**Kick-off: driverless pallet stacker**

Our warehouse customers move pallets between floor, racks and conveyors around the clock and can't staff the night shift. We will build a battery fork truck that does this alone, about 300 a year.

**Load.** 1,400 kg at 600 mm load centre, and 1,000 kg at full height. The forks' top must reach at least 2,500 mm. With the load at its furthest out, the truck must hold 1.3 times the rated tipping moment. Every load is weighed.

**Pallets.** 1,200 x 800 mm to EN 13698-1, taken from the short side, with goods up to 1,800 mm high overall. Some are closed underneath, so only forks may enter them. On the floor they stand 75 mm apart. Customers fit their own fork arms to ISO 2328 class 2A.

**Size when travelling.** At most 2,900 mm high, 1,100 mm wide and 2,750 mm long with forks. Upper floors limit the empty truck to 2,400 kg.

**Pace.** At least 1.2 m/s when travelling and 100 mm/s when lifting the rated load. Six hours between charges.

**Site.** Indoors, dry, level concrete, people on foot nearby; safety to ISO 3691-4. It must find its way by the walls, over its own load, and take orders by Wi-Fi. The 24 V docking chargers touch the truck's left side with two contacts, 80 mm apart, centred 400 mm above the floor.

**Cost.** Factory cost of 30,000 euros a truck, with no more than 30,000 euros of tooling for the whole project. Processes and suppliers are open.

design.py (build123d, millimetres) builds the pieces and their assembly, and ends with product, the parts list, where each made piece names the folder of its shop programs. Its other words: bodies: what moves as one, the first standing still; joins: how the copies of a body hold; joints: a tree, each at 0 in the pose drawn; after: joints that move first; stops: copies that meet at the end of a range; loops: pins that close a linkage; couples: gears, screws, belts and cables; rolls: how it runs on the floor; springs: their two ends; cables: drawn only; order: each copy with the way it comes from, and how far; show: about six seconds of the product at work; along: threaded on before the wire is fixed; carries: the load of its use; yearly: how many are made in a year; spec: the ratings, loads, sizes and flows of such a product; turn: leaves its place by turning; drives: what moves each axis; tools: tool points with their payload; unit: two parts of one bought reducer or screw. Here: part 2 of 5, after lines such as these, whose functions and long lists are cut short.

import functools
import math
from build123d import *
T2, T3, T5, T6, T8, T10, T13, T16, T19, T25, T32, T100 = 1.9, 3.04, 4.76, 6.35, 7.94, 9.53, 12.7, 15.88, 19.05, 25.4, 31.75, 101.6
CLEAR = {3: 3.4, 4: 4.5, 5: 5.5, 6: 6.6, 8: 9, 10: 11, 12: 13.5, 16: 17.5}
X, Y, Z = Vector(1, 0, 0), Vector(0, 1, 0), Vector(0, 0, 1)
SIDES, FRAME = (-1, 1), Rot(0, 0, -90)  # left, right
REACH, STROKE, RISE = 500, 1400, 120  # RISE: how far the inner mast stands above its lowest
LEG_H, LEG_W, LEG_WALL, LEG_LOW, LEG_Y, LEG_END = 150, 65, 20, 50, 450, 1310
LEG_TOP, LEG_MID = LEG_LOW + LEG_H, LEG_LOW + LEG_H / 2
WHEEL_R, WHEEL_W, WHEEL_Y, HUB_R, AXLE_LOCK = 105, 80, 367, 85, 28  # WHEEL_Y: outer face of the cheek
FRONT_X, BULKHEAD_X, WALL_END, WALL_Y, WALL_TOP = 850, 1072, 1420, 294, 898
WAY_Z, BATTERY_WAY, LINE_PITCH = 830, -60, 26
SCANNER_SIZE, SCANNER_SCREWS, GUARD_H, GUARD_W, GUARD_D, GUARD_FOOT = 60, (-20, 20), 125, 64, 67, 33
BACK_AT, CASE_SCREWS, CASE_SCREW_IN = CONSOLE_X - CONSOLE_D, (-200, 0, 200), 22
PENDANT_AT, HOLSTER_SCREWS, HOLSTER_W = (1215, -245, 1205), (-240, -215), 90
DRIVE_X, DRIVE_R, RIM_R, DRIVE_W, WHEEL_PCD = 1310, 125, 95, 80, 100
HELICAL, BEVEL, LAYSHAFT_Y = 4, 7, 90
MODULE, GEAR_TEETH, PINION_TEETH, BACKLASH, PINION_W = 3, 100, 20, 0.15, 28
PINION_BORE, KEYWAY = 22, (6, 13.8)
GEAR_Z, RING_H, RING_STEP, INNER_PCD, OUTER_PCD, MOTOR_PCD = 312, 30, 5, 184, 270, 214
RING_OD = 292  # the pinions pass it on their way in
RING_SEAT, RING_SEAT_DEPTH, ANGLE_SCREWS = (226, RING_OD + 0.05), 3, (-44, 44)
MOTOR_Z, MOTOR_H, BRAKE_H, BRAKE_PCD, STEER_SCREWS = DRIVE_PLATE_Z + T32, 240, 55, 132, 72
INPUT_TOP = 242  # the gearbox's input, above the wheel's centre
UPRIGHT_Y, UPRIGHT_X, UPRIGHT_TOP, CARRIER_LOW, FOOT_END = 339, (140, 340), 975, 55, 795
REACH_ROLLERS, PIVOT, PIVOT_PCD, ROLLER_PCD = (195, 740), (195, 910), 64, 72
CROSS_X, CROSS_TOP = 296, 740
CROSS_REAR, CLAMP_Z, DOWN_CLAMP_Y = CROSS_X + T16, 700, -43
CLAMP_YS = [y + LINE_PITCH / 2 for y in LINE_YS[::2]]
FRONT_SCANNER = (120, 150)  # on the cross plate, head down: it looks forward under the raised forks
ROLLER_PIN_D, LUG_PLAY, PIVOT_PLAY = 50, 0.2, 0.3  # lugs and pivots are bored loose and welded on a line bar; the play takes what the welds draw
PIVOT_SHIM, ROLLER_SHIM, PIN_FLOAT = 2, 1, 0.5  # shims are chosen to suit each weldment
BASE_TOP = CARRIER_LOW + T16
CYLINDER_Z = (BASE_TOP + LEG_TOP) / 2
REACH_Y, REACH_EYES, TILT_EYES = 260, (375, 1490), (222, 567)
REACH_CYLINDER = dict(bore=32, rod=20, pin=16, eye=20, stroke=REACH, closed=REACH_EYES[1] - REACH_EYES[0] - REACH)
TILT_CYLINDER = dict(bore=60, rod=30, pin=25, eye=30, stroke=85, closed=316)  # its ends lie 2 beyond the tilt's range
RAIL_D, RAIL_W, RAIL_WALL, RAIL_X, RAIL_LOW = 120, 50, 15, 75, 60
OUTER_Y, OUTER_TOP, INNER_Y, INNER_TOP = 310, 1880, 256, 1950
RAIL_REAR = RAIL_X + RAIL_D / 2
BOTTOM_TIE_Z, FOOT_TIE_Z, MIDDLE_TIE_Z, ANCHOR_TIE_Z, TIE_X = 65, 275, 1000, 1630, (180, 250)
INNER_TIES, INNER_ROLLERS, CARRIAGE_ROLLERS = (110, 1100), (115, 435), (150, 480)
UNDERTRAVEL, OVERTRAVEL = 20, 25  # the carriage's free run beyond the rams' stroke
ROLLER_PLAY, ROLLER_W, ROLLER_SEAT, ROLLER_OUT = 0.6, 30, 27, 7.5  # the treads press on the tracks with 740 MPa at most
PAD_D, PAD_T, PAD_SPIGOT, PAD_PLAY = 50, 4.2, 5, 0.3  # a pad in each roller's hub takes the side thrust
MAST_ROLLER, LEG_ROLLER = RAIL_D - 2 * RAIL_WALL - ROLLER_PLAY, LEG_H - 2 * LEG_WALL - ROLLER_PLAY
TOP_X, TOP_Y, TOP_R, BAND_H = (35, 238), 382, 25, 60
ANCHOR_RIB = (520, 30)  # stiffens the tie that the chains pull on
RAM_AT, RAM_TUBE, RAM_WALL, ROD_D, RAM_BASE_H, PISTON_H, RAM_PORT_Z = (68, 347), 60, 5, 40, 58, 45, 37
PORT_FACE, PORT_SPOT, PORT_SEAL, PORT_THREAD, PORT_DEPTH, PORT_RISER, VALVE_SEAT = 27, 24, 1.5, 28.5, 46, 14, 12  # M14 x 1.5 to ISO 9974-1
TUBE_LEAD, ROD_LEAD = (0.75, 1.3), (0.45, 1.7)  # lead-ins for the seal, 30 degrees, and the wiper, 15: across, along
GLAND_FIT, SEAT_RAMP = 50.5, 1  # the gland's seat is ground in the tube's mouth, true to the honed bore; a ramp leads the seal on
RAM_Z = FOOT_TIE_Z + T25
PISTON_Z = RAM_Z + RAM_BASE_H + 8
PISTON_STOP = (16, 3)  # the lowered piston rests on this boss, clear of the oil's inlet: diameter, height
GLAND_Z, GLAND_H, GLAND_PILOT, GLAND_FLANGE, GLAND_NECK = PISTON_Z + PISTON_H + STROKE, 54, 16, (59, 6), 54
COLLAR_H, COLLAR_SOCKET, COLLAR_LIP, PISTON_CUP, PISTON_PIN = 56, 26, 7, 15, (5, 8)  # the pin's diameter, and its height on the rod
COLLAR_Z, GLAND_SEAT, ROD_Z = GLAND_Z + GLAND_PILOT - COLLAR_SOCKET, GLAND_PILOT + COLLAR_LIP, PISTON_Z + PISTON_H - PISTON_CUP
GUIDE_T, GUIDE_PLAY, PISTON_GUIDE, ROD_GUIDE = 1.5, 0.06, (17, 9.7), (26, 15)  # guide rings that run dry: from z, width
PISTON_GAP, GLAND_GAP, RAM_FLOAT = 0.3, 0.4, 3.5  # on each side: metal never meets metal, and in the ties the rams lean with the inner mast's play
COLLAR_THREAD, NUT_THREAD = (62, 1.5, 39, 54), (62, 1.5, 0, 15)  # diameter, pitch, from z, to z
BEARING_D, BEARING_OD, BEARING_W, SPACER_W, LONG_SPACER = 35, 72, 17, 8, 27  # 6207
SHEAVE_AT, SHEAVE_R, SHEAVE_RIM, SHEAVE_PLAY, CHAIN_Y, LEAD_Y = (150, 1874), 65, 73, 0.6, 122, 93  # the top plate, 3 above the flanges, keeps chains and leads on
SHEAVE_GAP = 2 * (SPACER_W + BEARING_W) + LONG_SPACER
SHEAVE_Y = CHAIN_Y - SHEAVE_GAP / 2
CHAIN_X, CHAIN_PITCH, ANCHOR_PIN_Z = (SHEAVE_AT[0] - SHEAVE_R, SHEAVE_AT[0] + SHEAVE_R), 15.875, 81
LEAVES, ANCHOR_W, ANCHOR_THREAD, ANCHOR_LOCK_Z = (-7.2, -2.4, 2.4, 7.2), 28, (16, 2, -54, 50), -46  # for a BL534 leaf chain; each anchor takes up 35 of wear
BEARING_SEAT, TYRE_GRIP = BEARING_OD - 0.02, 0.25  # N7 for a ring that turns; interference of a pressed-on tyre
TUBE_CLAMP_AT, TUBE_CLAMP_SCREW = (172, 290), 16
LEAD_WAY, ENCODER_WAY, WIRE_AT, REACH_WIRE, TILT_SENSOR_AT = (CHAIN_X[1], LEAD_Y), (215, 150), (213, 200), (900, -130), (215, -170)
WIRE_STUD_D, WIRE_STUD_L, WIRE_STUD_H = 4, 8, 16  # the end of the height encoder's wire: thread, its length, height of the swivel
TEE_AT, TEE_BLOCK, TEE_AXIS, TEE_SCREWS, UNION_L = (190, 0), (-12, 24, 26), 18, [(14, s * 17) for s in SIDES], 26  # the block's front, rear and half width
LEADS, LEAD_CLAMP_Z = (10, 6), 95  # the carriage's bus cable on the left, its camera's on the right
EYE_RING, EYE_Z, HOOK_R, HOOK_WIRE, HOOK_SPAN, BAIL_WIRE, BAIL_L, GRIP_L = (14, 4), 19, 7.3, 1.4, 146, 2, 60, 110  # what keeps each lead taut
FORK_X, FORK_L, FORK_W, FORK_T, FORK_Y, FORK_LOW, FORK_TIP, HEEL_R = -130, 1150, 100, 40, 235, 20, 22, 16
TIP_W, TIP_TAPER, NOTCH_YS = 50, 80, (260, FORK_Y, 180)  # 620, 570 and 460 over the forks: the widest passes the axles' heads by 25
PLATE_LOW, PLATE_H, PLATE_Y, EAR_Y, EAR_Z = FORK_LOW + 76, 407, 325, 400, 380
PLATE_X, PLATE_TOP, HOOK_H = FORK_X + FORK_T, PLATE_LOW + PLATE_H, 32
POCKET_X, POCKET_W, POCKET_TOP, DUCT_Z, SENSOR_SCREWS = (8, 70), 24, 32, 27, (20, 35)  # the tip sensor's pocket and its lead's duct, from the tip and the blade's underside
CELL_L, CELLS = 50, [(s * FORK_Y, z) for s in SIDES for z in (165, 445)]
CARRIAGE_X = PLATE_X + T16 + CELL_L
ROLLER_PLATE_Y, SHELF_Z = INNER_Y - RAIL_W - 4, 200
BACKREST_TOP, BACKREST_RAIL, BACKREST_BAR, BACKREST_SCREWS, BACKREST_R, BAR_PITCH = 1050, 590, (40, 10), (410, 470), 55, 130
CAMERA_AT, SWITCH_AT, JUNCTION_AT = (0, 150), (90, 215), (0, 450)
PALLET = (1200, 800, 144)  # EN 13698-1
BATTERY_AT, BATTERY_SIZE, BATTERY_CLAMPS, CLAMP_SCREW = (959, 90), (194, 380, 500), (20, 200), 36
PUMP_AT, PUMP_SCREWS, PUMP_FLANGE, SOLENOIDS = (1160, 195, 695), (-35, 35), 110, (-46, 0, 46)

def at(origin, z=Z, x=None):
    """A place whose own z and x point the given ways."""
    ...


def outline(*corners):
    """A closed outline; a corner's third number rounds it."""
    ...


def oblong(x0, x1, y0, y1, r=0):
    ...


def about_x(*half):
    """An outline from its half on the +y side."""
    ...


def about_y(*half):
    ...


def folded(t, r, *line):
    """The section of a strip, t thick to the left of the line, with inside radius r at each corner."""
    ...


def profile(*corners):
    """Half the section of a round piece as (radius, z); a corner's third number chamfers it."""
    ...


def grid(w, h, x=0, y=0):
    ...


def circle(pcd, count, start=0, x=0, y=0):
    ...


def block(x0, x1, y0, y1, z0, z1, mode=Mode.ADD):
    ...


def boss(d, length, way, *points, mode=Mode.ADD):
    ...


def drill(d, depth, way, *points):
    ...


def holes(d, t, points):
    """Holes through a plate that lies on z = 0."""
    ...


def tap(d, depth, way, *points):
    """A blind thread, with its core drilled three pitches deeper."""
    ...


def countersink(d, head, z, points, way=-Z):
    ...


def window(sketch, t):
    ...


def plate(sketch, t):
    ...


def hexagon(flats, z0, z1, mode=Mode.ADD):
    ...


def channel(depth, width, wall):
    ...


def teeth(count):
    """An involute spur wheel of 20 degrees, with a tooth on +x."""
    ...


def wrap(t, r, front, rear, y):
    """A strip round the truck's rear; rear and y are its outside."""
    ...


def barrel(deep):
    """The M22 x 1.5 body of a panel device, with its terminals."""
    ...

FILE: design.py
def make_stop_button():
    with BuildPart() as part:
        boss(40, 19, Z, (0, 0, 18))
        fillet(part.edges().sort_by(Axis.Z)[-1], 9)
        revolve(profile((0, 0), (14.75, 0), (14.75, 11, 1), (9, 11), (9, 18), (0, 18)), Axis.Z)
        barrel(42)
    return part.part


def make_key_switch():
    with BuildPart() as part:
        revolve(profile((0, 0), (14.75, 0), (14.75, 11, 1), (10, 11), (10, 16, 1), (0, 16)), Axis.Z)
        block(-1.2, 1.2, -11, 11, 16, 34)
        barrel(42)
    return part.part


def make_push_button():
    with BuildPart() as part:
        revolve(profile((0, 0), (12.5, 0), (12.5, 2.5, 1), (9, 2.5), (9, 4, 0.5), (0, 4)), Axis.Z)
        barrel(35)
    return part.part


def make_signal_lamp():
    with BuildPart() as part:
        boss(36, 16, Z, (0, 0, 0))
        fillet(part.edges().sort_by(Axis.Z)[-1], 9)
        barrel(40)
    return part.part


def make_antenna():
    with BuildPart() as part:
        boss(46, 14, Z, (0, 0, 0))
        fillet(part.edges().sort_by(Axis.Z)[-1], 8)
        barrel(24)
    return part.part


def make_boundary_light():
    with BuildPart() as part:
        boss(34, 28, Z, (0, 0, 0))
        with Locations((0, 0, 56)):
            Sphere(35)
        drill(60, 20, Vector(1, 0, 1), Vector(0, 0, 56) + Vector(1, 0, 1).normalized() * 26)  # the lens looks down and outward
        barrel(28)
    return part.part


def ring(d, od, t, edge=0.5):
    with BuildPart() as part:
        revolve(profile((d / 2, 0), (od / 2, 0, edge), (od / 2, t, edge), (d / 2, t)), Axis.Z)
    return part.part


def make_panel_nut():
    with BuildPart() as part:
        hexagon(27, 0, 5)
        holes(22, 5, [(0, 0)])
    return part.part


def make_holster():
    reach, w = BACK_AT - PENDANT_AT[0], HOLSTER_W / 2
    with BuildPart() as part:
        extrude(Plane.XZ * folded(T5, T5, (-50, -T5), (reach, -T5), (reach, 55)), w, both=True)
        fillet(part.edges().filter_by(Axis.Z).group_by(Axis.X)[0], 12)
        extrude(outline((-23, 21, 6), (-23, -21, 6), (-7, -21), (-7, -w), (7, -w), (7, -21), (23, -21, 6), (23, 21, 6)), T5, dir=-Z, mode=Mode.SUBTRACT)
        drill(CLEAR[4], T5, -X, *[(reach, y - PENDANT_AT[1], 35) for y in HOLSTER_SCREWS])
    return part.part


def make_pendant():
    with BuildPart() as part:
        block(-50, 50, -38, 38, 0, 110)
        fillet(part.edges().filter_by(Axis.Y).group_by(Axis.Z)[-1], 28)
        fillet([e for e in part.edges() if abs(e.center().Y) > 37 and e.center().Z > 1], 8)
        loft([oblong(-22.5, 22.5, -20.5, 20.5, 9), Pos(0, 0, -112) * oblong(-21, 21, -19, 19, 12)])
    return part.part


def make_pendant_keypad():
    with BuildPart() as part:
        plate(oblong(-34, 34, -36, 36, 10), 1.5)
        boss(13, 4, Z, *[(x, y, 0) for x in (-20, 0, 20) for y in (-22, -4)])
        boss(26, 14, Z, (0, 20, 0))  # its stop button
    return part.part


# ---------------------------------------------------------------- load wheels, drawn outward from the cheek
AXLE_D, CAP_PCD = BEARING_D - 0.02, 92
NUT_AT, HUB_FROM = SPACER_W + 2 * BEARING_W + LONG_SPACER, 5
HUB_TO, AXLE_THREAD = HUB_FROM + WHEEL_W, (30, 1.5, NUT_AT + 2, NUT_AT + 14)


def make_axle():
    r, (d, _, start, end) = AXLE_D / 2, AXLE_THREAD
    with BuildPart() as part:
        revolve(profile((0, -T25 - 6), (38, -T25 - 6, 1), (38, -T25), (r, -T25), (r, start - 3, 1), (d / 2 - 1.2, start - 3), (d / 2 - 1.2, start), (d / 2, start), (d / 2, end, 1), (0, end)), Axis.Z)
        drill(CLEAR[6], 6, -Z, (AXLE_LOCK, 0, -T25))
        countersink(6, 13.4, -T25 - 6, [(AXLE_LOCK, 0)], Z)
    return part.part


def spacer(length):
    with BuildPart() as part:
        revolve(profile((17.6, 0, 0.4), (22.5, 0, 0.4), (22.5, length, 0.4), (17.6, length, 0.4)), Axis.Z)
    return part.part


def make_short_spacer():
    return spacer(SPACER_W)


def make_long_spacer():
    return spacer(LONG_SPACER)


def make_wheel_hub():
    r, seat = HUB_R + TYRE_GRIP / 2, BEARING_SEAT / 2
    with BuildPart() as part:
        revolve(profile((32, HUB_FROM - 3), (r + 3, HUB_FROM - 3, 0.5), (r + 3, HUB_FROM), (r, HUB_FROM), (r, HUB_TO, 1), (seat, HUB_TO, 1), (seat, SPACER_W), (32, SPACER_W)), Axis.Z)
        tap(6, 14, -Z, *[(x, y, HUB_TO) for x, y in circle(CAP_PCD, 4, 45)])
    return part.part


def make_hub_cap():
    depth = HUB_TO - NUT_AT - 0.3  # stands off the bearing
    with BuildPart() as part:
        revolve(profile((0, 0), (32, 0), (32, -depth), (35.95, -depth, 0.5), (35.95, 0), (56, 0), (56, 6, 1.5), (0, 6)), Axis.Z)
        holes(CLEAR[6], 6, circle(CAP_PCD, 4, 45))
        countersink(6, 13.4, 6, circle(CAP_PCD, 4, 45))
    return part.part


def tyre(r, seat, w):
    bore = seat + (TYRE_GRIP - 0.08) / 2
    with BuildPart() as part:
        revolve(profile((bore, -w / 2), (r, -w / 2, 5), (r, w / 2, 5), (bore, w / 2)), Axis.Z)
    return part.part


def make_locknut():
    with BuildPart() as part:
        add(ring(30, 45, 11, 1))
        with PolarLocations(22.5, 4):
            Box(4, 5, 30, mode=Mode.SUBTRACT)
    return part.part


def bearing_ring(inner, bore, od, race, w):
    gap = 0 if inner else 0.03
    track = [(race + gap, 0), (race + gap, 0.3 * w - gap), (race + 4 + gap, 0.3 * w - gap), (race + 4 + gap, 0.7 * w + gap), (race + gap, 0.7 * w + gap), (race + gap, w)]
    r = bore / 2 if inner else od / 2
    with BuildPart() as part:
        revolve(profile((r, 0, 0.5), *track, (r, w, 0.5)), Axis.Z)
    return part.part


def roller(od):
    with BuildPart() as part:
        add(bearing_ring(False, BEARING_D, od, 26, ROLLER_SEAT))
        revolve(profile((30, ROLLER_SEAT - 1), (od / 2, ROLLER_SEAT - 1), (od / 2, ROLLER_W, 1.5), (30, ROLLER_W)), Axis.Z)
    return part.part


ROLLER_GRIP = ROLLER_SEAT - PAD_SPIGOT - 0.5  # how far a stub or pin enters the roller


def make_thrust_pad():
    """Pressed into the roller's standing ring, it slides on the channel's web and keeps the turning ring off it."""
    r = BEARING_D / 2 + 0.04
    with BuildPart() as part:
        revolve(profile((0, -PAD_SPIGOT), (r, -PAD_SPIGOT, 0.8), (r, 0), (PAD_D / 2, 0), (PAD_D / 2, PAD_T, 1), (0, PAD_T)), Axis.Z)
    return part.part


def circlip(groove, t, width, inside=False):
    """DIN 471, or DIN 472 for a bore, as it sits in its groove."""
    r, s = groove / 2, -1 if inside else 1
    with BuildPart() as part:
        with BuildSketch():
            Circle(max(r, r + s * width))
            Circle(min(r, r + s * width), mode=Mode.SUBTRACT)
            Rectangle(0.15 * groove, groove, align=(Align.CENTER, Align.MAX), mode=Mode.SUBTRACT)
        extrude(amount=t)
    return part.part


# ---------------------------------------------------------------- drive and steering; the gearbox is drawn about the wheel's centre
GEARBOX_TOP, GEAR_BORE = GEAR_Z - DRIVE_R, 160  # the slewing ring's bore


def make_gearbox():
    with BuildPart() as part:
        boss(200, 80, Y, (0, 48, 0))
        fillet(part.edges().filter_by(GeomType.CIRCLE), 6)
        extrude(Pos(0, 0, 40) * oblong(-65, 65, 50, 126, 15), 100)
        extrude(Pos(0, 0, 132) * oblong(-83, 83, -60, LAYSHAFT_Y + 83, 80), 40)
        boss(215, 20, -Z, (0, 0, GEARBOX_TOP))
        boss(GEAR_BORE - 0.04, T25 + 15, Z, (0, 0, GEARBOX_TOP))  # one spigot centres the steering gear and the slewing ring
        chamfer(part.edges().sort_by(Axis.Z)[-1], 1)
        drill(188, 62, Y, (0, 57, 0))  # oil bath of the bevel stage
        drill(150, 24, Z, (0, LAYSHAFT_Y, 139))  # room of the helical stage
        drill(44, 22.1, Z, (0, 0, 139.95))
        drill(50.1, 76, Y, (0, 48, 0))
        drill(20.1, 100, Z, (0, LAYSHAFT_Y, 70))
        drill(28.1, 90, Z, (0, 0, 150))
        drill(10, 19, -Z, *[(x, y, GEARBOX_TOP) for x, y in circle(INNER_PCD, 8, 22.5)])
    return part.part


def make_gearbox_input():
    with BuildPart() as part:
        boss(35.5, 22, Z, (0, 0, 140))
        boss(28, INPUT_TOP - 140, Z, (0, 0, 140))
        hexagon(17.1, INPUT_TOP - 32, INPUT_TOP, Mode.SUBTRACT)
    return part.part


def make_gearbox_layshaft():
    with BuildPart() as part:
        boss(143.5, 22, Z, (0, 0, 140))
        boss(20, 96, Z, (0, 0, 72))
        boss(26, 18, Z, (0, 0, 72))
    return part.part


def make_gearbox_output():
    with BuildPart() as part:
        revolve(profile((0, -6), (29.97, -6, 1), (29.97, 8), (65, 8), (65, 30, 2), (25, 30), (25, 58), (91, 58), (91, 76), (25, 76), (25, 123), (0, 123)), Axis.Z)
        drill(12, 22, Z, *[(x, y, 8) for x, y in circle(WHEEL_PCD, 6)])
    return part.part


def make_drive_rim():
    w, r, well, web = DRIVE_W / 2, RIM_R + TYRE_GRIP / 2, RIM_R - 13, 8
    with BuildPart() as part:
        revolve(profile((30, -web, 0.5), (well, -web), (well, -w, 1), (r, -w, 1), (r, w), (r + 3, w), (r + 3, w + 3, 0.5), (well, w + 3, 1), (well, web), (30, web, 0.5)), Axis.Z)
        drill(CLEAR[12], 2 * web, Z, *[(x, y, -web) for x, y in circle(WHEEL_PCD, 6)])
    return part.part


def make_steering_gear():
    with BuildPart() as part:
        plate(teeth(GEAR_TEETH), T25)
        holes(GEAR_BORE, T25, [(0, 0)])
        holes(CLEAR[10], T25, circle(INNER_PCD, 8, 22.5))
    return part.part


def make_steering_pinion():
    with BuildPart() as part:
        plate(teeth(PINION_TEETH), PINION_W)
        holes(PINION_BORE, PINION_W, [(0, 0)])
        window(oblong(0, KEYWAY[1], -KEYWAY[0] / 2, KEYWAY[0] / 2), PINION_W)  # DIN 6885
    return part.part


def make_pinion_key():
    with BuildPart() as part:
        extrude(Plane.YZ.offset(7.5) * oblong(-3, 3, 2, 27, 2.9), 6)
    return part.part


def slewing_track(gap):
    r, z = 113 + gap, (RING_H + RING_STEP) / 2
    return [(r, z - 8), (r + 8, z), (r, z + 8)]


def make_slewing_inner():
    with BuildPart() as part:
        revolve(profile((GEAR_BORE / 2, 0, 1), (113, 0), *slewing_track(0), (113, RING_H), (GEAR_BORE / 2, RING_H, 1)), Axis.Z)
        with Locations((0, 0, RING_H)), Locations(*circle(INNER_PCD, 8, 22.5)):
            CounterBoreHole(CLEAR[10] / 2, 8.75, 11)
    return part.part


def make_slewing_outer():
    top = RING_STEP + RING_H
    with BuildPart() as part:
        revolve(profile((RING_OD / 2, RING_STEP, 1), (113.05, RING_STEP), *slewing_track(0.05), (113.05, top), (RING_OD / 2, top, 1)), Axis.Z)
        holes(10, top, circle(OUTER_PCD, 8, 22.5))
    return part.part


def make_traction_stator():
    with BuildPart() as part:
        revolve(profile((12.55, -10), (74.97, -10, 1), (74.97, 0), (120, 0), (120, 14, 1), (84, 14), (84, MOTOR_H, 4), (12.55, MOTOR_H), (12.55, MOTOR_H - 20), (70, MOTOR_H - 20),
                        (70, 185), (48.4, 185), (48.4, 55), (70, 55), (70, 20), (12.55, 20)), Axis.Z)
        with Locations((0, 0, 125)), PolarLocations(86, 20, 9):
            Box(10, 4, 190)  # cooling ribs
        block(-45, 45, -118, -80, 150, 220)  # terminal box
        holes(CLEAR[10], 14, circle(MOTOR_PCD, 4, 45))
        drill(6, 16, -Z, *[(x, y, MOTOR_H) for x, y in circle(BRAKE_PCD, 3, 90)])
    return part.part


def make_traction_rotor():
    neck = DRIVE_R + INPUT_TOP + 0.8 - MOTOR_Z
    with BuildPart() as part:
        revolve(profile((0, neck), (12.5, neck), (12.5, 20.1), (17, 20.1), (17, 55), (48, 55), (48, 185), (17, 185), (17, MOTOR_H - 20.1), (12.5, MOTOR_H - 20.1), (12.5, MOTOR_H),
                        (5, MOTOR_H), (5, MOTOR_H + BRAKE_H + 15), (0, MOTOR_H + BRAKE_H + 15)), Axis.Z)
        hexagon(16.9, neck - 32, neck)  # drives the gearbox; its 0.1 a side is more than the three pilots between them add up to
        hexagon(17, MOTOR_H, MOTOR_H + 22)  # carries the brake disc
    return part.part


def make_brake():
    with BuildPart() as part:
        revolve(profile((17.5, 0), (74, 0), (74, BRAKE_H, 1.5), (17.5, BRAKE_H), (17.5, 15.2), (59, 15.2), (59, 6), (17.5, 6)), Axis.Z)
        holes(CLEAR[6], BRAKE_H, circle(BRAKE_PCD, 3, 90))
        drill(4, 10, -Z, *[(s * 36, 0, BRAKE_H) for s in SIDES])
        block(70, 90, -8, 8, 20, 36)
        boss(10, 190, Z, (83, 0, 20))  # the release lever for towing rises between bridge and panel
        boss(18, 40, Z, (83, 0, 190))
    return part.part


def make_brake_disc():
    with BuildPart() as part:
        boss(117, 9, Z, (0, 0, 6.1))
        boss(34, 19, Z, (0, 0, 1))
        hexagon(17.1, 0, 21, Mode.SUBTRACT)
    return part.part


def make_motor_encoder():
    with BuildPart() as part:
        plate(oblong(-43, 43, -9, 9, 8), 3)
        revolve(profile((0, 0), (28, 0), (28, 28, 2), (0, 28)), Axis.Z)
        holes(10.4, 17, [(0, 0)])
        holes(CLEAR[4], 3, [(s * 36, 0) for s in SIDES])
    return part.part


PINION_Z = GEAR_Z - 1
SHAFT_TOP = MOTOR_Z - PINION_Z


def make_steering_motor():
    with BuildPart() as part:
        plate(oblong(-45, 45, -45, 45, 6), 12)
        revolve(profile((0, -52), (28, -52, 1), (28, -20), (34.97, -20, 1), (34.97, 0), (39, 0), (39, 95, 2), (0, 95)), Axis.Z)
        extrude(Pos(0, 0, 95) * oblong(-30, 30, -30, 30, 6), 110)
        boss(52, 25, Z, (0, 0, 205))  # absolute encoder
        drill(28.1, 80, Z, (0, 0, -52))
        drill(56, 30.2, Z, (0, 0, 19.9))
        holes(CLEAR[8], 12, grid(STEER_SCREWS, STEER_SCREWS))
    return part.part


def make_steering_shaft():
    with BuildPart() as part:
        revolve(profile((0, -5), (10.99, -5, 0.5), (10.99, -1.3), (10.5, -1.3), (10.5, 0), (10.99, 0), (10.99, PINION_W), (14, PINION_W), (14, SHAFT_TOP + 20), (27.5, SHAFT_TOP + 20),
                        (27.5, SHAFT_TOP + 50), (0, SHAFT_TOP + 50)), Axis.Z)
        add(make_pinion_key(), mode=Mode.SUBTRACT)
    return part.part


def make_angle_encoder():
    """It reads the steering gear through a pinion of its own, for the safety controller."""
    with BuildPart() as part:
        plate(oblong(-36, 36, -53, 53, 15), 6)
        revolve(profile((0, -50), (14, -50, 1), (14, -6), (34.97, -6, 1), (34.97, 0), (29, 0), (29, 55, 2), (0, 55)), Axis.Z)
        drill(12.1, 60, Z, (0, 0, -50))
        drill(30.2, 20.2, Z, (0, 0, 9.9))
        holes(CLEAR[6], 6, [(0, y) for y in ANGLE_SCREWS])
    return part.part


def make_angle_pinion():
    with BuildPart() as part:
        extrude(Pos(0, 0, 8) * teeth(PINION_TEETH), 12, dir=Z)
        revolve(profile((0, 20), (6, 20), (6, SHAFT_TOP + 10), (15, SHAFT_TOP + 10), (15, SHAFT_TOP + 30), (0, SHAFT_TOP + 30)), Axis.Z)
    return part.part


# ---------------------------------------------------------------- reach carrier
def make_upright():
    front, rear = UPRIGHT_X
    with BuildPart() as part:
        plate(outline((front, CARRIER_LOW, 20), (FOOT_END, CARRIER_LOW, 20), (FOOT_END, 175, 20), (rear, 175, 25), (rear, CROSS_TOP), (250, 850, 40),
                      (250, UPRIGHT_TOP, 15), (front, UPRIGHT_TOP, 15)), T25)
        holes(ROLLER_PIN_D, T25, [(x, LEG_MID) for x in REACH_ROLLERS])
        holes(40, T25, [PIVOT])
        holes(8, T25, circle(PIVOT_PCD, 3, 90, *PIVOT))
        holes(10, T25, [p for x in REACH_ROLLERS for p in circle(ROLLER_PCD, 4, 45, x, LEG_MID)])
    return part.part


def make_cross_plate():
    with BuildPart() as part:
        plate(oblong(-UPRIGHT_Y, UPRIGHT_Y, CARRIER_LOW, CROSS_TOP), T16)
        window(about_y((45, 94, 10), (45, 200, 10), (280, 200, 40), (280, 560, 40)), T16)
        holes(4.2, T16, [(REACH_WIRE[1], LEG_TOP - 35)])  # the draw wire's eye
        holes(6, T16, [(y, CLAMP_Z) for y in (*CLAMP_YS, DOWN_CLAMP_Y)])
        holes(CLEAR[5], T16, [(FRONT_SCANNER[0] + y, FRONT_SCANNER[1]) for y in SCANNER_SCREWS])
    return part.part


def make_base_plate():
    with BuildPart() as part:
        plate(oblong(0, TILT_EYES[1] + 35 - CROSS_REAR, -UPRIGHT_Y, UPRIGHT_Y), T16)
    return part.part


def make_tilt_rib():
    low, front = BASE_TOP - CYLINDER_Z, CROSS_REAR - TILT_EYES[1]
    with BuildPart() as part:
        plate(outline((front, low), (35, low), (35, 30, 28), (-26, 30, 22), (-26, -41, 10), (front, -41)), T19)
        holes(TILT_CYLINDER["pin"], T19, [(0, 0)])
    return part.part


def make_reach_lug():
    low = BASE_TOP - CYLINDER_Z
    with BuildPart() as part:
        plate(about_y((35, low), (16, 20, 15)), T13)
        holes(REACH_CYLINDER["pin"], T13, [(0, 0)])
    return part.part


LEG_ROLLER_AT = LEG_Y - LEG_WALL - PAD_PLAY - PAD_T - ROLLER_SEAT - UPRIGHT_Y


def make_roller_pin():
    """It carries its shim through the upright and slides into the roller by hand (g6); the thread in its head draws it out again."""
    shoulder, end, r, seat = LEG_ROLLER_AT - ROLLER_SHIM, LEG_ROLLER_AT + ROLLER_GRIP, ROLLER_PIN_D / 2 - 0.02, AXLE_D / 2
    with BuildPart() as part:
        revolve(profile((0, -10), (46, -10, 1), (46, 0), (r, 0), (r, shoulder, 1), (seat, shoulder), (seat, end, 2), (0, end)), Axis.Z)
        drill(CLEAR[10], 10, -Z, *[(x, y, 0) for x, y in circle(ROLLER_PCD, 4, 45)])
        tap(12, 16, Z, (0, 0, -10))
    return part.part


def make_pivot_pin():
    step, journal = T25 + PIVOT_SHIM, 20 - PIVOT_PLAY / 2
    with BuildPart() as part:
        revolve(profile((0, -10), (40, -10, 1), (40, 0), (19.97, 0), (19.97, step - 1), (journal, step), (journal, 54, 1.5), (0, 54)), Axis.Z)
        drill(CLEAR[8], 10, -Z, *[(x, y, 0) for x, y in circle(PIVOT_PCD, 3)])
    return part.part


def make_pivot_bush():
    with BuildPart() as part:
        revolve(profile((20, -1.5), (26.5, -1.5), (26.5, 0), (22.03, 0), (22.03, 24, 0.5), (20, 24)), Axis.Z)
    return part.part


def clip_pin(d, head, grip, groove, slot):
    """A headed pin with a groove for a DIN 471 circlip."""
    r = d / 2
    with BuildPart() as part:
        revolve(profile((0, -5), (head / 2, -5, 1), (head / 2, 0), (r, 0), (r, grip), (groove / 2, grip), (groove / 2, grip + slot), (r, grip + slot), (r, grip + slot + 3.5, 1),
                        (0, grip + slot + 3.5)), Axis.Z)
    return part.part


REACH_GRIP, TILT_GRIP, SHEAVE_GRIP = REACH_CYLINDER["eye"] + 1 + 2 * T13, TILT_CYLINDER["eye"] + 1 + 2 * T19, SHEAVE_GAP + SHEAVE_PLAY + 2 * T13


def make_reach_pin():
    return clip_pin(REACH_CYLINDER["pin"] - LUG_PLAY, 22, REACH_GRIP + PIN_FLOAT, 15.2, 1.1)


def make_tilt_pin():
    return clip_pin(TILT_CYLINDER["pin"] - LUG_PLAY, 32, TILT_GRIP + PIN_FLOAT, 23.9, 1.3)


def twin_clamp(first, second):
    """A clamp for two lines, with its cover plate and one screw between them."""
    with BuildPart() as part:
        plate(oblong(-25, 25, -15, 15, 3), 20)
        for d, s in zip((first, second), SIDES):
            drill(d, 30, Y, (s * LINE_PITCH / 2, -15, 10))
        holes(CLEAR[6], 20, [(0, 0)])
    return part.part


def cylinder_eye(x, way, pin, eye):
    boss(2 * pin, eye, Y, (x, -eye / 2, 0))
    block(*sorted((x, x + way * (pin + (14 if way > 0 else 6)))), -eye / 2, eye / 2, -0.6 * pin, 0.6 * pin)
    drill(pin, eye, Y, (x, -eye / 2, 0))


def cylinder_barrel(bore, rod, pin, eye, stroke, closed):
    """Its base eye is the origin, and the rod leaves toward +x."""
    start, end, r = pin + 12, closed - pin - 10, bore / 2 + 5
    with BuildPart() as part:
        boss(2 * r, end - start, X, (start, 0, 0))
        chamfer(part.edges().filter_by(GeomType.CIRCLE), 1.5)
        for x in (start + 22, end - 25):
            block(x - 11, x + 11, -11, 11, 0, r + 16)  # port with its holding valve
        cylinder_eye(0, 1, pin, eye)
        drill(bore, stroke + 25, X, (start + 14, 0, 0))
        drill(rod + 0.1, end, X, (start + 14, 0, 0))
    return part.part


def cylinder_rod(bore, rod, pin, eye, stroke, closed):
    """Its eye is the origin."""
    tail = pin + 26 - closed
    with BuildPart() as part:
        boss(bore - 0.1, 25, X, (tail, 0, 0))
        boss(rod, -tail - pin - 2, X, (tail, 0, 0))
        cylinder_eye(0, -1, pin, eye)
    return part.part


# ---------------------------------------------------------------- outer mast and rams
def make_outer_rail():
    with BuildPart() as part:
        plate(channel(RAIL_D, RAIL_W, RAIL_WALL), OUTER_TOP - RAIL_LOW)
    return part.part


def tie(round_ram):
    """A tie passes behind the inner mast and takes both rails and rams in its arms."""
    (front, rear), (x, y), inside = TIE_X, RAM_AT, OUTER_Y - RAIL_W + 2
    with BuildPart() as part:
        plate(about_x((front, inside, 15), (RAIL_REAR, inside), (RAIL_REAR, OUTER_Y), (x - 44, OUTER_Y), (x - 44, y + 44, 40), (x + 45, y + 44, 35), (x + 45, UPRIGHT_Y - 3),
                      (205, UPRIGHT_Y - 3, 30), (rear, 275, 30)), T25)
        holes(8, T25, [(RAIL_REAR, s * OUTER_Y) for s in SIDES])  # clears the rail's corner
        if round_ram:
            holes(RAM_TUBE + 2 * RAM_FLOAT, T25, [(x, s * y) for s in SIDES])
            for s in SIDES:
                window(oblong(x - 22, x + 22, *sorted((s * OUTER_Y, s * y))), T25)
            holes(12.5, T25, [WIRE_AT])
    return part.part


def make_foot_tie():
    with BuildPart() as part:
        add(tie(False))
        holes(CLEAR[12], T25, [(RAM_AT[0], s * RAM_AT[1]) for s in SIDES])
        holes(5, T25, [(WIRE_AT[0], WIRE_AT[1] + s * 42) for s in SIDES])
    return part.part


def make_middle_tie():
    with BuildPart() as part:
        add(tie(True))
        holes(25, T25, [ENCODER_WAY])
        holes(5, T25, [(TILT_SENSOR_AT[0] + s * 22, TILT_SENSOR_AT[1]) for s in SIDES])
        holes(6, T25, [(TEE_AT[0] + x, TEE_AT[1] + y) for x, y in TEE_SCREWS])
        holes(6, T25, [(LEAD_WAY[0], s * LEAD_WAY[1]) for s in SIDES])
        holes(6, T25, [(TUBE_CLAMP_AT[0] + TUBE_CLAMP_SCREW, s * TUBE_CLAMP_AT[1]) for s in SIDES])
    return part.part


def make_anchor_tie():
    with BuildPart() as part:
        add(tie(True))
        holes(CLEAR[16], T25, [(CHAIN_X[1], s * CHAIN_Y) for s in SIDES])
        holes(25, T25, [(LEAD_WAY[0], s * LEAD_WAY[1]) for s in SIDES])
    return part.part


def make_anchor_rib():
    length, depth = ANCHOR_RIB
    with BuildPart() as part:
        plate(oblong(-length / 2, length / 2, -depth, 0), T13)
    return part.part


def make_bottom_tie():
    (front, rear), inside = TIE_X, OUTER_Y - RAIL_W + 2
    with BuildPart() as part:
        plate(about_x((front, inside, 15), (RAIL_REAR, inside), (RAIL_REAR, OUTER_Y), (205, OUTER_Y, 30), (rear, 250, 30)), T25)
    return part.part


def make_pivot_lug():
    with BuildPart() as part:
        plate(outline((104, 750), (RAIL_REAR, 750), (245, 860, 40), (245, MIDDLE_TIE_Z - 40, 30), (205, MIDDLE_TIE_Z), (104, MIDDLE_TIE_Z)), T25)
        holes(44, T25, [PIVOT])
    return part.part


def make_tilt_lug():
    front, rear = (x - TILT_EYES[0] for x in TIE_X)
    with BuildPart() as part:
        plate(oblong(front + 2, rear, BOTTOM_TIE_Z + T25 - CYLINDER_Z, FOOT_TIE_Z - CYLINDER_Z), T19)
        holes(TILT_CYLINDER["pin"], T19, [(0, 0)])
    return part.part


def make_gusset():
    with BuildPart() as part:
        plate(outline((0, 0), (80, 0), (60, 180, 20), (0, 180)), T13)
    return part.part


def make_ram_base():
    r, spigot = RAM_TUBE / 2, RAM_TUBE / 2 - RAM_WALL - 0.2
    top, port = PISTON_Z - RAM_Z, (-PORT_FACE, 0, RAM_PORT_Z)
    stop, face = PISTON_STOP[0] / 2, top - PISTON_STOP[1]
    with BuildPart() as part:
        revolve(profile((0, 0), (r, 0, 1), (r, RAM_BASE_H), (spigot, RAM_BASE_H), (spigot, face, 1), (stop, face), (stop, top), (0, top)), Axis.Z)
        tap(12, 18, Z, (0, 0, 0))
        drill(8.5, face - RAM_PORT_Z, -Z, (PORT_RISER, 0, face))
        drill(PORT_SPOT, r, -X, port)  # spot face for the bonded seal
        drill(14, PORT_THREAD, X, port)  # takes the burst valve, then the elbow
        drill(12.5, PORT_DEPTH, X, port)
    return part.part


def make_burst_valve():
    """A cartridge inside the ram's port, so that no tube or fitting lies between it and the load; its plate and spring aren't drawn"""
    with BuildPart() as part:
        revolve(profile((4, 0), (7, 0, 0.5), (7, -14, 1), (4, -14)), Axis.Z)
        block(-7, 7, -1, 1, -2, 0, Mode.SUBTRACT)  # for the fitting key
    return part.part


def single_clamp(d):
    with BuildPart() as part:
        plate(oblong(-10, TUBE_CLAMP_SCREW + 9, -15, 15, 3), 20)
        drill(d, 30, Y, (0, -15, 10))
        holes(CLEAR[6], 20, [(TUBE_CLAMP_SCREW, 0)])
    return part.part


RAM_TUBE_L = COLLAR_Z + COLLAR_SOCKET - RAM_Z - RAM_BASE_H
TUBE_MOUTH = [(r, RAM_TUBE_L - depth) for r, depth in (
    (RAM_TUBE / 2 - RAM_WALL, GLAND_PILOT + 2 * SEAT_RAMP), (GLAND_FIT / 2, GLAND_PILOT + SEAT_RAMP), (GLAND_FIT / 2, TUBE_LEAD[1]), (GLAND_FIT / 2 + TUBE_LEAD[0], 0))]


def make_ram_tube():
    r = RAM_TUBE / 2
    with BuildPart() as part:
        revolve(profile((r - RAM_WALL, 0), (r, 0), (r, RAM_TUBE_L), *TUBE_MOUTH[::-1]), Axis.Z)
    return part.part

def make_ram_collar():
    """It only holds the gland down and centres nothing, so the weld's pull doesn't reach the guides."""
    d, _, start, end = COLLAR_THREAD
    r, socket, outer = d / 2, RAM_TUBE / 2 + 0.1, RAM_TUBE / 2 + RAM_WALL
    lip, seat = GLAND_FIT / 2 + 1, COLLAR_SOCKET + COLLAR_LIP
    with BuildPart() as part:
        revolve(profile((socket, 0, 0.5), (outer, 0, 1), (outer, COLLAR_H, 0.5), (r + 0.5, COLLAR_H, 0.5), (r + 0.5, end), (r, end), (r, start), (r + 0.3, start), (r + 0.3, seat),
                        (lip, seat, 0.5), (lip, COLLAR_SOCKET), (socket, COLLAR_SOCKET)), Axis.Z)
        drill(3, 10, -X, (outer, 0, seat - COLLAR_LIP / 2))  # the room above the piston breathes here
    return part.part


WIPER_Z, WIPER_D, WIPER_W, WIPER_MOUTH = GLAND_H - 7, 48, 5, 45.5  # ISO 6195 A
SEAL_Z, SEAL_W, SEAL_BORE = 6, 7.3, 40


def make_ram_gland():
    """Its spigot sits in the tube itself, so no thread and no weld lies between the rod's guide and the piston's."""
    bore, groove, spigot = ROD_D / 2 + GLAND_GAP, ROD_D / 2 + GUIDE_T, GLAND_FIT / 2 - 0.025
    flange, shoulder, neck = GLAND_FLANGE[0] / 2, GLAND_SEAT + GLAND_FLANGE[1], GLAND_NECK / 2
    low, high, land = ROD_GUIDE[0], sum(ROD_GUIDE) + 0.2, WIPER_Z + WIPER_W
    with BuildPart() as part:
        revolve(profile((bore, 0, 0.5), (spigot, 0, 0.8), (spigot, GLAND_SEAT), (flange, GLAND_SEAT), (flange, shoulder, 0.3), (neck, shoulder), (neck, GLAND_H, 0.8),
                        (WIPER_MOUTH / 2, GLAND_H), (WIPER_MOUTH / 2, land), (WIPER_D / 2, land), (WIPER_D / 2, WIPER_Z), (bore, WIPER_Z),
                        (bore, high), (groove, high), (groove, low), (bore, low)), Axis.Z)
        drill(3, 6, -X, (spigot, 0, GLAND_SEAT - COLLAR_LIP / 2))  # breathes into the ring of room inside the collar's lip
    return part.part


def make_gland_nut():
    """It clears the gland's neck all round, and bears on its flange alone."""
    d, pitch, _, end = NUT_THREAD
    r, bore, outer, head = d / 2, GLAND_NECK / 2 + 0.6, RAM_TUBE / 2 + RAM_WALL, end + 2 * pitch
    with BuildPart() as part:
        revolve(profile((bore, 0, 0.3), (r, 0, 1), (r, end), (r - 1.1, end), (r - 1.1, head), (outer, head), (outer, head + 6, 0.8), (bore, head + 6, 0.5)), Axis.Z)
        drill(4, 3.5, -Z, *[(s * (bore + outer) / 2, 0, head + 6) for s in SIDES])  # for a pin spanner
    return part.part


def guide_ring(bore, od, w):
    """A length of guide strip, sprung into its groove."""
    with BuildPart() as part:
        revolve(profile((bore / 2, 0), (od / 2, 0), (od / 2, w), (bore / 2, w)), Axis.Z)
        block(-1, 1, 0, od, 0, w, Mode.SUBTRACT)
    return part.part


def make_rod_wiper():
    """Its lip stands up out of the gland."""
    r, foot = ROD_D / 2, WIPER_W - 0.2
    with BuildPart() as part:
        revolve(profile((r + 0.5, 0), (WIPER_D / 2, 0), (WIPER_D / 2, foot), (r + 2.4, foot), (r + 0.6, foot + 3.2), (r - 0.2, foot + 3.2), (r + 0.5, foot)), Axis.Z)
    return part.part


def lip_seal(bore, od, h):
    r = bore / 2
    with BuildPart() as part:
        revolve(profile((r, 0), (r + 1.3, 0), ((r + od / 2) / 2, h / 2), (od / 2 - 1.3, 0), (od / 2, 0), (od / 2 - 0.2, h), (r, h)), Axis.Z)
    return part.part


def make_ram_piston():
    """Its cup centres it on the rod's ground diameter; the rod pushes on the cup's floor, and a pin keeps it there."""
    bore, (pin, height) = RAM_TUBE / 2 - RAM_WALL, PISTON_PIN
    r, seat, groove, cup, floor = bore - PISTON_GAP, SEAL_BORE / 2, bore - GUIDE_T, ROD_D / 2 + 0.03, PISTON_H - PISTON_CUP
    low, high = PISTON_GUIDE[0], sum(PISTON_GUIDE) + 0.2
    with BuildPart() as part:
        revolve(profile((0, 0), (seat + 2, 0, 1), (seat + 2, SEAL_Z), (seat, SEAL_Z), (seat, SEAL_Z + SEAL_W), (r, SEAL_Z + SEAL_W), (r, low), (groove, low), (groove, high), (r, high),
                        (r, PISTON_H, 0.5), (cup, PISTON_H, 0.5), (cup, floor), (0, floor)), Axis.Z)
        drill(pin + 0.2, 2 * bore, X, (-bore, 0, floor + height))
    return part.part


ROD_L = INNER_TOP - ROD_Z


def make_ram_rod():
    r, (across, along) = ROD_D / 2, ROD_LEAD
    with BuildPart() as part:
        revolve(profile((0, 0), (r - across, 0), (r, along), (r, ROD_L - along), (r - across, ROD_L), (0, ROD_L)), Axis.Z)
        drill(PISTON_PIN[0], ROD_D, X, (-r, 0, PISTON_PIN[1]))
        tap(12, 24, -Z, (0, 0, ROD_L))
    return part.part


def make_port_elbow():
    with BuildPart() as part:
        boss(14, 11, -Z, (0, 0, 0))
        hexagon(19, 0, 6)
        block(-8, 8, -8, 8, 6, 24)
        boss(15, 22, X, (0, 0, 16))
        drill(8, 31, Z, (0, 0, -11))
        drill(8, 22, X, (0, 0, 16))
    return part.part


def union():
    """A straight union with its nut, 19 across the flats."""
    with BuildPart() as part:
        hexagon(19, 0, 7)
        boss(15, 12, Z, (0, 0, 0))
        hexagon(19, 12, UNION_L)
    return part.part


def make_lift_tee():
    """The hose comes in from the rear and a tube leaves each side; the nuts swing 7 clear of the tie, and the screws pass through the block."""
    front, rear, side = TEE_BLOCK
    with BuildPart() as part:
        plate(oblong(front, rear, -side, side, 2), 2 * TEE_AXIS)
        for way, face in ((X, rear), (Y, side), (-Y, side)):
            with Locations(at(way * face + Z * TEE_AXIS, way)):
                add(union())
            drill(8, face + UNION_L, way, Z * TEE_AXIS)
        holes(CLEAR[6], 2 * TEE_AXIS, TEE_SCREWS)
    return part.part


def make_lead_eye():
    with BuildPart() as part:
        with Locations(at((0, 0, EYE_Z), Y)):
            Torus(*EYE_RING)
        revolve(profile((0, -13), (3, -13, 0.6), (3, 0), (10, 0), (10, 6, 2), (0, 6)), Axis.Z)
    return part.part


def bent_wire(d, plane, r, start, end):
    """A wire that runs down from the height start, round a half circle under the plane's origin, and up to the height end."""
    with BuildLine(plane) as path:
        Line((r, start), (r, 0))
        ThreePointArc((r, 0), (0, -r), (-r, 0))
        Line((-r, 0), (-r, end))
    wire = path.wire()
    return Solid.sweep(Face(Wire.make_circle(d / 2, Plane(wire @ 0, z_dir=wire % 0))), wire)


def make_lead_spring():
    """Drawn from its lower hook's centre."""
    coil, neck = HOOK_WIRE / 2 + 0.1, 14
    with BuildPart() as part:
        revolve(profile((HOOK_R - coil, neck), (HOOK_R + coil, neck), (HOOK_R + coil, HOOK_SPAN - neck), (HOOK_R - coil, HOOK_SPAN - neck)), Axis.Z)
        for z, up in ((0, 1), (HOOK_SPAN, -1)):
            add(bent_wire(HOOK_WIRE, Plane((0, 0, z), Y, X * up), HOOK_R, neck + 2, 1.5))
    return part.part


def bail_radius(d):
    return d / 2 + 1.2


def lead_grip(d):
    """A wire mesh sleeve that grips the lead, drawn from the centre of its bail's bend; the lead leaves it between the bail's legs."""
    with BuildPart() as part:
        revolve(profile((d / 2, BAIL_L), (d / 2 + 1, BAIL_L), (d / 2 + 1, BAIL_L + GRIP_L), (d / 2, BAIL_L + GRIP_L)), Axis.Z)
        add(bent_wire(BAIL_WIRE, Plane.XZ, bail_radius(d), BAIL_L + 15, BAIL_L + 15))
    return part.part


def small_box(w, d, h, screws):
    """A bought case on a foot with two screw holes along x."""
    with BuildPart() as part:
        plate(oblong(-screws - 7, screws + 7, -d / 2, d / 2, 5), 4)
        plate(oblong(-w / 2, w / 2, -d / 2, d / 2, 5), h)
        chamfer(part.faces().sort_by(Axis.Z)[-1].edges(), 1.5)
        holes(CLEAR[5], 4, [(s * screws, 0) for s in SIDES])
    return part.part


# ---------------------------------------------------------------- inner mast, chains and carriage
STOP_Z = CARRIAGE_ROLLERS[0] - MAST_ROLLER / 2 - 9 - UNDERTRAVEL


def make_inner_rail():
    with BuildPart() as part:
        plate(channel(RAIL_D, RAIL_W, RAIL_WALL), INNER_TOP - RAIL_LOW)
        drill(25, RAIL_WALL, Y, *[(0, 0, z - RAIL_LOW) for z in INNER_ROLLERS])
        drill(12, RAIL_WALL, Y, (0, 0, STOP_Z - RAIL_LOW))
    return part.part


def make_roller_stub():
    """The shim behind the roller sets the thrust pad's play."""
    shoulder, end = ROLLER_OUT - ROLLER_SHIM, ROLLER_OUT + ROLLER_GRIP
    with BuildPart() as part:
        revolve(profile((0, -10), (12.4, -10, 1), (12.4, 0), (24, 0), (24, shoulder, 1), (17.505, shoulder), (17.505, end, 1), (0, end)), Axis.Z)
    return part.part


def make_inner_tie():
    with BuildPart() as part:
        plate(oblong(-INNER_Y + 8, INNER_Y - 8, -50, 50, 5), T16)
    return part.part


def make_top_plate():
    with BuildPart() as part:
        plate(about_x((TOP_X[0] - 20, INNER_Y + 10), (TOP_X[0], TOP_Y), (TOP_X[1], TOP_Y, TOP_R)), T25)
        holes(CLEAR[12], T25, [(RAM_AT[0], s * RAM_AT[1]) for s in SIDES])
        tap(WIRE_STUD_D, WIRE_STUD_L + 2, Z, (*WIRE_AT, 0))  # holds the height encoder's wire
    return part.part


def make_wire_stud():
    """It swivels on the draw wire's end, so it is screwed in without twisting the wire."""
    r = WIRE_STUD_D / 2
    with BuildPart() as part:
        revolve(profile((0, -WIRE_STUD_L), (r, -WIRE_STUD_L, 0.4), (r, 0), (3, 0), (3, WIRE_STUD_H, 1), (0, WIRE_STUD_H)), Axis.Z)
        hexagon(7, 0, 10)
    return part.part


def make_top_band():
    with BuildPart() as part:
        plate(wrap(T10, TOP_R, TOP_X[0] - TOP_X[1], 0, TOP_Y), BAND_H)
    return part.part


def make_sheave_lug():
    with BuildPart() as part:
        plate(about_y((38, -38, 37), (50, INNER_TOP - SHEAVE_AT[1])), T13)
        holes(BEARING_D + LUG_PLAY, T13, [(0, 0)])
    return part.part


def make_sheave():
    """Drawn from the face of the inner lug: a groove for the cable, then the chain's tread, midway between the two bearings."""
    rim, tread, lead, chain = SHEAVE_RIM, SHEAVE_R - 8, LEAD_Y - SHEAVE_Y, CHAIN_Y - SHEAVE_Y
    seat, end, r = SHEAVE_GAP - SPACER_W, SHEAVE_GAP - 2, BEARING_SEAT / 2
    with BuildPart() as part:
        revolve(profile((32, 2), (rim, 2, 0.5), (rim, lead - 5.5), (SHEAVE_R - 5, lead - 5.5), (SHEAVE_R - 5, lead + 5.5), (rim, lead + 5.5), (rim, chain - 12), (tread, chain - 12),
                        (tread, chain + 12), (rim, chain + 12), (rim, end, 0.5), (r, end, 0.5), (r, seat + 2.65), (37.5, seat + 2.65), (37.5, seat), (r, seat), (r, SPACER_W), (32, SPACER_W)), Axis.Z)
    return part.part


def make_sheave_pin():
    return clip_pin(AXLE_D, 44, SHEAVE_GRIP + PIN_FLOAT, 33, 1.6)


def make_chain_anchor():
    """A finger stands between each two leaves, so the pin is in shear on eight faces."""
    top, (d, _, start, end) = ANCHOR_PIN_Z + 8, ANCHOR_THREAD
    with BuildPart() as part:
        revolve(profile((0, start), (d / 2, start, 1.2), (d / 2, end), (0, end)), Axis.Z)
        extrude(Pos(0, 0, end) * oblong(-9, 9, -ANCHOR_W / 2, ANCHOR_W / 2, 1), top - end)
        for y in LEAVES:
            block(-9, 9, y - 1.25, y + 1.25, ANCHOR_PIN_Z - 10, top, Mode.SUBTRACT)
        drill(6.05, ANCHOR_W, Y, (0, -ANCHOR_W / 2, ANCHOR_PIN_Z))
        drill(4, d, Y, (0, -d / 2, ANCHOR_LOCK_Z))  # a pin keeps the nut from running off
    return part.part


def make_chain_end():
    """The last three pitches of a BL534 leaf chain; the running length is among the cables."""
    with BuildPart() as part:
        for link in range(3):
            leaf = oblong(-7.3, 7.3, link * CHAIN_PITCH - 7.3, (link + 1) * CHAIN_PITCH + 7.3, 7.2)
            for y in LEAVES if link % 2 == 0 else (-4.8, 0, 4.8):
                extrude(Plane.XZ.offset(y) * leaf, 1.1, both=True)
        boss(6, 19, Y, *[(0, -9.5, k * CHAIN_PITCH) for k in (1, 2, 3)])
        drill(6.05, 20, Y, (0, -10, 0))
    return part.part


def make_roller_plate():
    front, top = CARRIAGE_X + T19 - RAIL_X, INNER_TOP - STROKE - OVERTRAVEL
    with BuildPart() as part:
        plate(outline((front, 85), (45, 85, 35), (45, top, 20), (front, top)), T25)
        holes(25, T25, [(0, z) for z in CARRIAGE_ROLLERS])
    return part.part


def make_carriage_plate():
    with BuildPart() as part:
        plate(oblong(-FORK_Y - 50, FORK_Y + 50, 110, 500, 20), T19)
        window(oblong(-110, 110, 260, 390, 25), T19)
        holes(CLEAR[16], T19, CELLS)
        holes(5, T19, [(JUNCTION_AT[0] + s * 60, JUNCTION_AT[1]) for s in SIDES])
    return part.part


def make_chain_shelf():
    y = ROLLER_PLATE_Y - T25
    with BuildPart() as part:
        plate(oblong(CARRIAGE_X + T19 - RAIL_X, 45, -y, y), T25)
        holes(CLEAR[16], T25, [(CHAIN_X[0] - RAIL_X, s * CHAIN_Y) for s in SIDES])
    return part.part


def make_lead_post():
    with BuildPart() as part:
        plate(about_y((20, 0), (20, LEAD_CLAMP_Z + 18, 8)), T6)
        holes(6, T6, [(0, LEAD_CLAMP_Z)])
    return part.part


def make_load_cell():
    with BuildPart() as part:
        revolve(profile((0, 0), (35, 0, 1), (35, 16), (28, 18), (28, CELL_L - 18), (35, CELL_L - 16), (35, CELL_L, 1), (0, CELL_L)), Axis.Z)
        drill(16, 23.5, Z, (0, 0, 0))
        drill(16, 23.5, -Z, (0, 0, CELL_L))
    return part.part


def make_fork_plate():
    notches = [p for y in NOTCH_YS for p in ((y + 8, PLATE_TOP), (y + 8, PLATE_TOP - 12, 4), (y - 8, PLATE_TOP - 12, 4), (y - 8, PLATE_TOP))]
    with BuildPart() as part:
        plate(about_y((PLATE_Y, PLATE_LOW, 5), (PLATE_Y, EAR_Z - 40), (EAR_Y, EAR_Z), (EAR_Y, PLATE_TOP), *notches), T16)
        window(oblong(-80, 80, 230, 400, 25), T16)
        holes(CLEAR[16], T16, CELLS)
        countersink(16, 33.6, 0, CELLS, Z)
        holes(5, T16, [(s * SWITCH_AT[0] + k * 25, SWITCH_AT[1]) for s in SIDES for k in SIDES])
        holes(5, T16, [(CAMERA_AT[0] + s * 57, CAMERA_AT[1]) for s in SIDES])
        for s in SIDES:
            tap(8, 18, X * -s, *[(s * EAR_Y, z, T16 / 2) for z in BACKREST_SCREWS])
    return part.part


FORK_TOP = PLATE_TOP - FORK_LOW
FORK_LOCK = (FORK_T + T16 / 2, FORK_TOP + HOOK_H, FORK_W / 2)
SENSOR_HOLES = [(x - FORK_L, POCKET_TOP, FORK_W / 2) for x in SENSOR_SCREWS]


def make_fork():
    """A fork maker's forged arm, drawn from the heel of its face: the heel is upset to a throat of 52, and the tip tapers both ways."""
    low, top, back, mid = PLATE_LOW - FORK_LOW - 2, FORK_TOP, FORK_T + T16 + 2, FORK_W / 2
    start, end = (x - FORK_L for x in POCKET_X)
    with BuildPart() as part:
        plate(outline((-FORK_L, FORK_T - FORK_TIP), (-450, 0), (FORK_T, 0, 25), (FORK_T, low - 24), (back + 15, low - 24, 5), (back + 15, low + 18, 4), (back, low + 18), (back, low),
                      (FORK_T, low), (FORK_T, top), (back, top), (back, top - 18), (back + 15, top - 18, 4), (back + 15, top + HOOK_H, 10), (0, top + HOOK_H, 15), (0, FORK_T, HEEL_R), (-FORK_L, FORK_T)), FORK_W)
        for s in SIDES:
            corner = outline((-FORK_L - 1, s * 5), (-FORK_L, s * 5), (-FORK_L, s * TIP_W / 2, 12), (TIP_TAPER - FORK_L, s * mid), (-FORK_L - 1, s * (mid + 1)))
            extrude(Pos(0, 0, mid) * (Plane.XZ * corner), FORK_T, dir=Y, mode=Mode.SUBTRACT)
        holes(6, FORK_W, [(FORK_T, top)])  # clears the plate's corner
        drill(12, HOOK_H, -Y, FORK_LOCK)
        block(start, end, 0, POCKET_TOP, mid - POCKET_W / 2, mid + POCKET_W / 2, Mode.SUBTRACT)
        drill(8, FORK_L + FORK_T, X, (-FORK_L, DUCT_Z, mid))  # the sensor's window, and behind the pocket its lead's duct
        drill(3, 6, Y, *SENSOR_HOLES)
    return part.part


def make_tip_sensor():
    """It hangs from the roof of the fork's pocket, its lens 10 behind the tip."""
    front = POCKET_X[0] + 2
    with BuildPart() as part:
        extrude(oblong(front, front + 32, -10, 10, 2), -11)
        drill(7, 1, X, (front, 0, DUCT_Z - POCKET_TOP))
        drill(CLEAR[3], 11, -Z, *[(x, 0, 0) for x in SENSOR_SCREWS])
        drill(6.5, 3.5, Z, *[(x, 0, -11) for x in SENSOR_SCREWS])
    return part.part


def make_pallet_switch():
    """Its hinged, sprung flap stands 30 ahead of the forks' faces when free, trips after 6, and can fold to 10 behind them: the shanks stop the pallet."""
    tip = (FORK_LOW + FORK_T + 6 - SWITCH_AT[1], FORK_T + HEEL_R)
    with BuildPart() as part:
        add(small_box(34, 60, 20, 25))
        extrude(Plane.YZ * folded(2, 2, (22, 18), (22, 26), tip), 15, both=True)
        boss(9, 32, X, (-16, 21, 24))  # the hinge
    return part.part


def make_backrest_frame():
    depth, t = BACKREST_BAR
    y, low = EAR_Y + t, EAR_Z + 10 - BACKREST_TOP
    with BuildPart() as part:
        extrude(Plane.YZ * folded(t, BACKREST_R, (y, low), (y, 0), (-y, 0), (-y, low)), depth / 2, both=True)
        drill(CLEAR[8], 2 * y, Y, *[(0, -y, z - BACKREST_TOP) for z in BACKREST_SCREWS])
    return part.part


def flat_bar(w, t, length):
    with BuildPart() as part:
        plate(oblong(-w / 2, w / 2, -t / 2, t / 2), length)
    return part.part


def make_backrest_rail():
    return flat_bar(*BACKREST_BAR, 2 * EAR_Y)


def make_backrest_bar():
    return flat_bar(30, 8, BACKREST_TOP - BACKREST_RAIL - 1.5 * BACKREST_BAR[1])


def make_pallet():
    length, width, height = PALLET
    with BuildPart() as part:
        for y, w in ((-350, 100), (0, 145), (350, 100)):
            block(-length, 0, y - w / 2, y + w / 2, 0, 22)
            for x in (-length, -length / 2 - 72.5, -145):
                block(x, x + 145, y - w / 2, y + w / 2, 22, 100)
        for x in (-length, -length / 2 - 72.5, -145):
            block(x, x + 145, -width / 2, width / 2, 100, 122)
        for y, w in ((-327.5, 145), (-163.75, 100), (0, 145), (163.75, 100), (327.5, 145)):
            block(-length, 0, y - w / 2, y + w / 2, 122, height)
    return part.part


def make_cartons():
    with BuildPart() as part:
        with Locations((-510, 0, 0)), GridLocations(470, 390, 2, 2), Locations(*[(0, 0, 175 + 350 * k) for k in range(3)]):
            add(carton(472, 392, 352))
        with Locations((-435, -90, 1230)):
            add(carton(530, 420, 360))
        split(bisect_by=Plane.XY)
    return part.part


def carton(*size):
    with BuildPart() as part:
        Box(*size)
        chamfer(part.edges(), 5)
    return part.part


# ---------------------------------------------------------------- supply and controls
BATTERY_HOLES = [(BULKHEAD_X - CLAMP_SCREW - BATTERY_AT[0], y - BATTERY_AT[1], BATTERY_SIZE[2]) for y in BATTERY_CLAMPS]  # they also take the lifting eyes


def make_battery():
    d, w, h = BATTERY_SIZE
    with BuildPart() as part:
        plate(oblong(-d / 2, d / 2, -w / 2, w / 2, 8), h)
        block(-40, 0, BATTERY_WAY - BATTERY_AT[1] - 35, BATTERY_WAY - BATTERY_AT[1] + 35, h, h + 30)  # plug, with its charging and signal pins
        drill(8, 16, -Z, *BATTERY_HOLES)
    return part.part


def make_battery_clamp():
    with BuildPart() as part:
        extrude(Plane.XZ * folded(T5, T5, (-52, 0), (0, 0), (0, 52)), 20, both=True)
        holes(CLEAR[8], T5, [(-CLAMP_SCREW, 0)])
        drill(CLEAR[8], T5, -X, (0, 0, CLAMP_SCREW))
    return part.part


PUMP_FACE = BULKHEAD_X + T8 - PUMP_AT[0]


def make_power_pack():
    filler = (182, 65)
    with BuildPart() as part:
        extrude(Pos(0, 0, -30) * oblong(-75, 200, -60, 94, 25), -250)  # tank: the cylinders draw 5.9 of its 9 litres
        extrude(Pos(0, 0, -33) * oblong(-72, 197, -57, 91, 22), -244, mode=Mode.SUBTRACT)
        block(PUMP_FACE, 70, -70, 70, -30, 30)  # valve block
        boss(36, 58, X, *[(70, y, 0) for y in SOLENOIDS])  # lower, reach, tilt
        boss(80, 70, -Z, (0, 0, -30))  # gear pump
        boss(26, 170, Z, (*filler, -30))  # filler and breather: it rises between bridge and panel
        boss(32, 15, Z, (*filler, 140))
        drill(8, 188, -Z, (*filler, 155))
        drill(10, 20, X, *[(PUMP_FACE, y, 0) for y in PUMP_SCREWS])
        drill(6, 14, -Z, *[(x, y, 30) for x, y in grid(PUMP_FLANGE, PUMP_FLANGE)])
    return part.part


def make_pump_motor():
    with BuildPart() as part:
        revolve(profile((0, 30), (63, 30), (63, 170), (60, 170), (60, 198, 8), (0, 198)), Axis.Z)
        extrude(Pos(0, 0, 30) * oblong(-65, 65, -65, 65, 10), 8)
        boss(10, 20, X, *[(58, s * 18, 150) for s in SIDES])
        drill(CLEAR[6], 8, Z, *[(x, y, 30) for x, y in grid(PUMP_FLANGE, PUMP_FLANGE)])
    return part.part
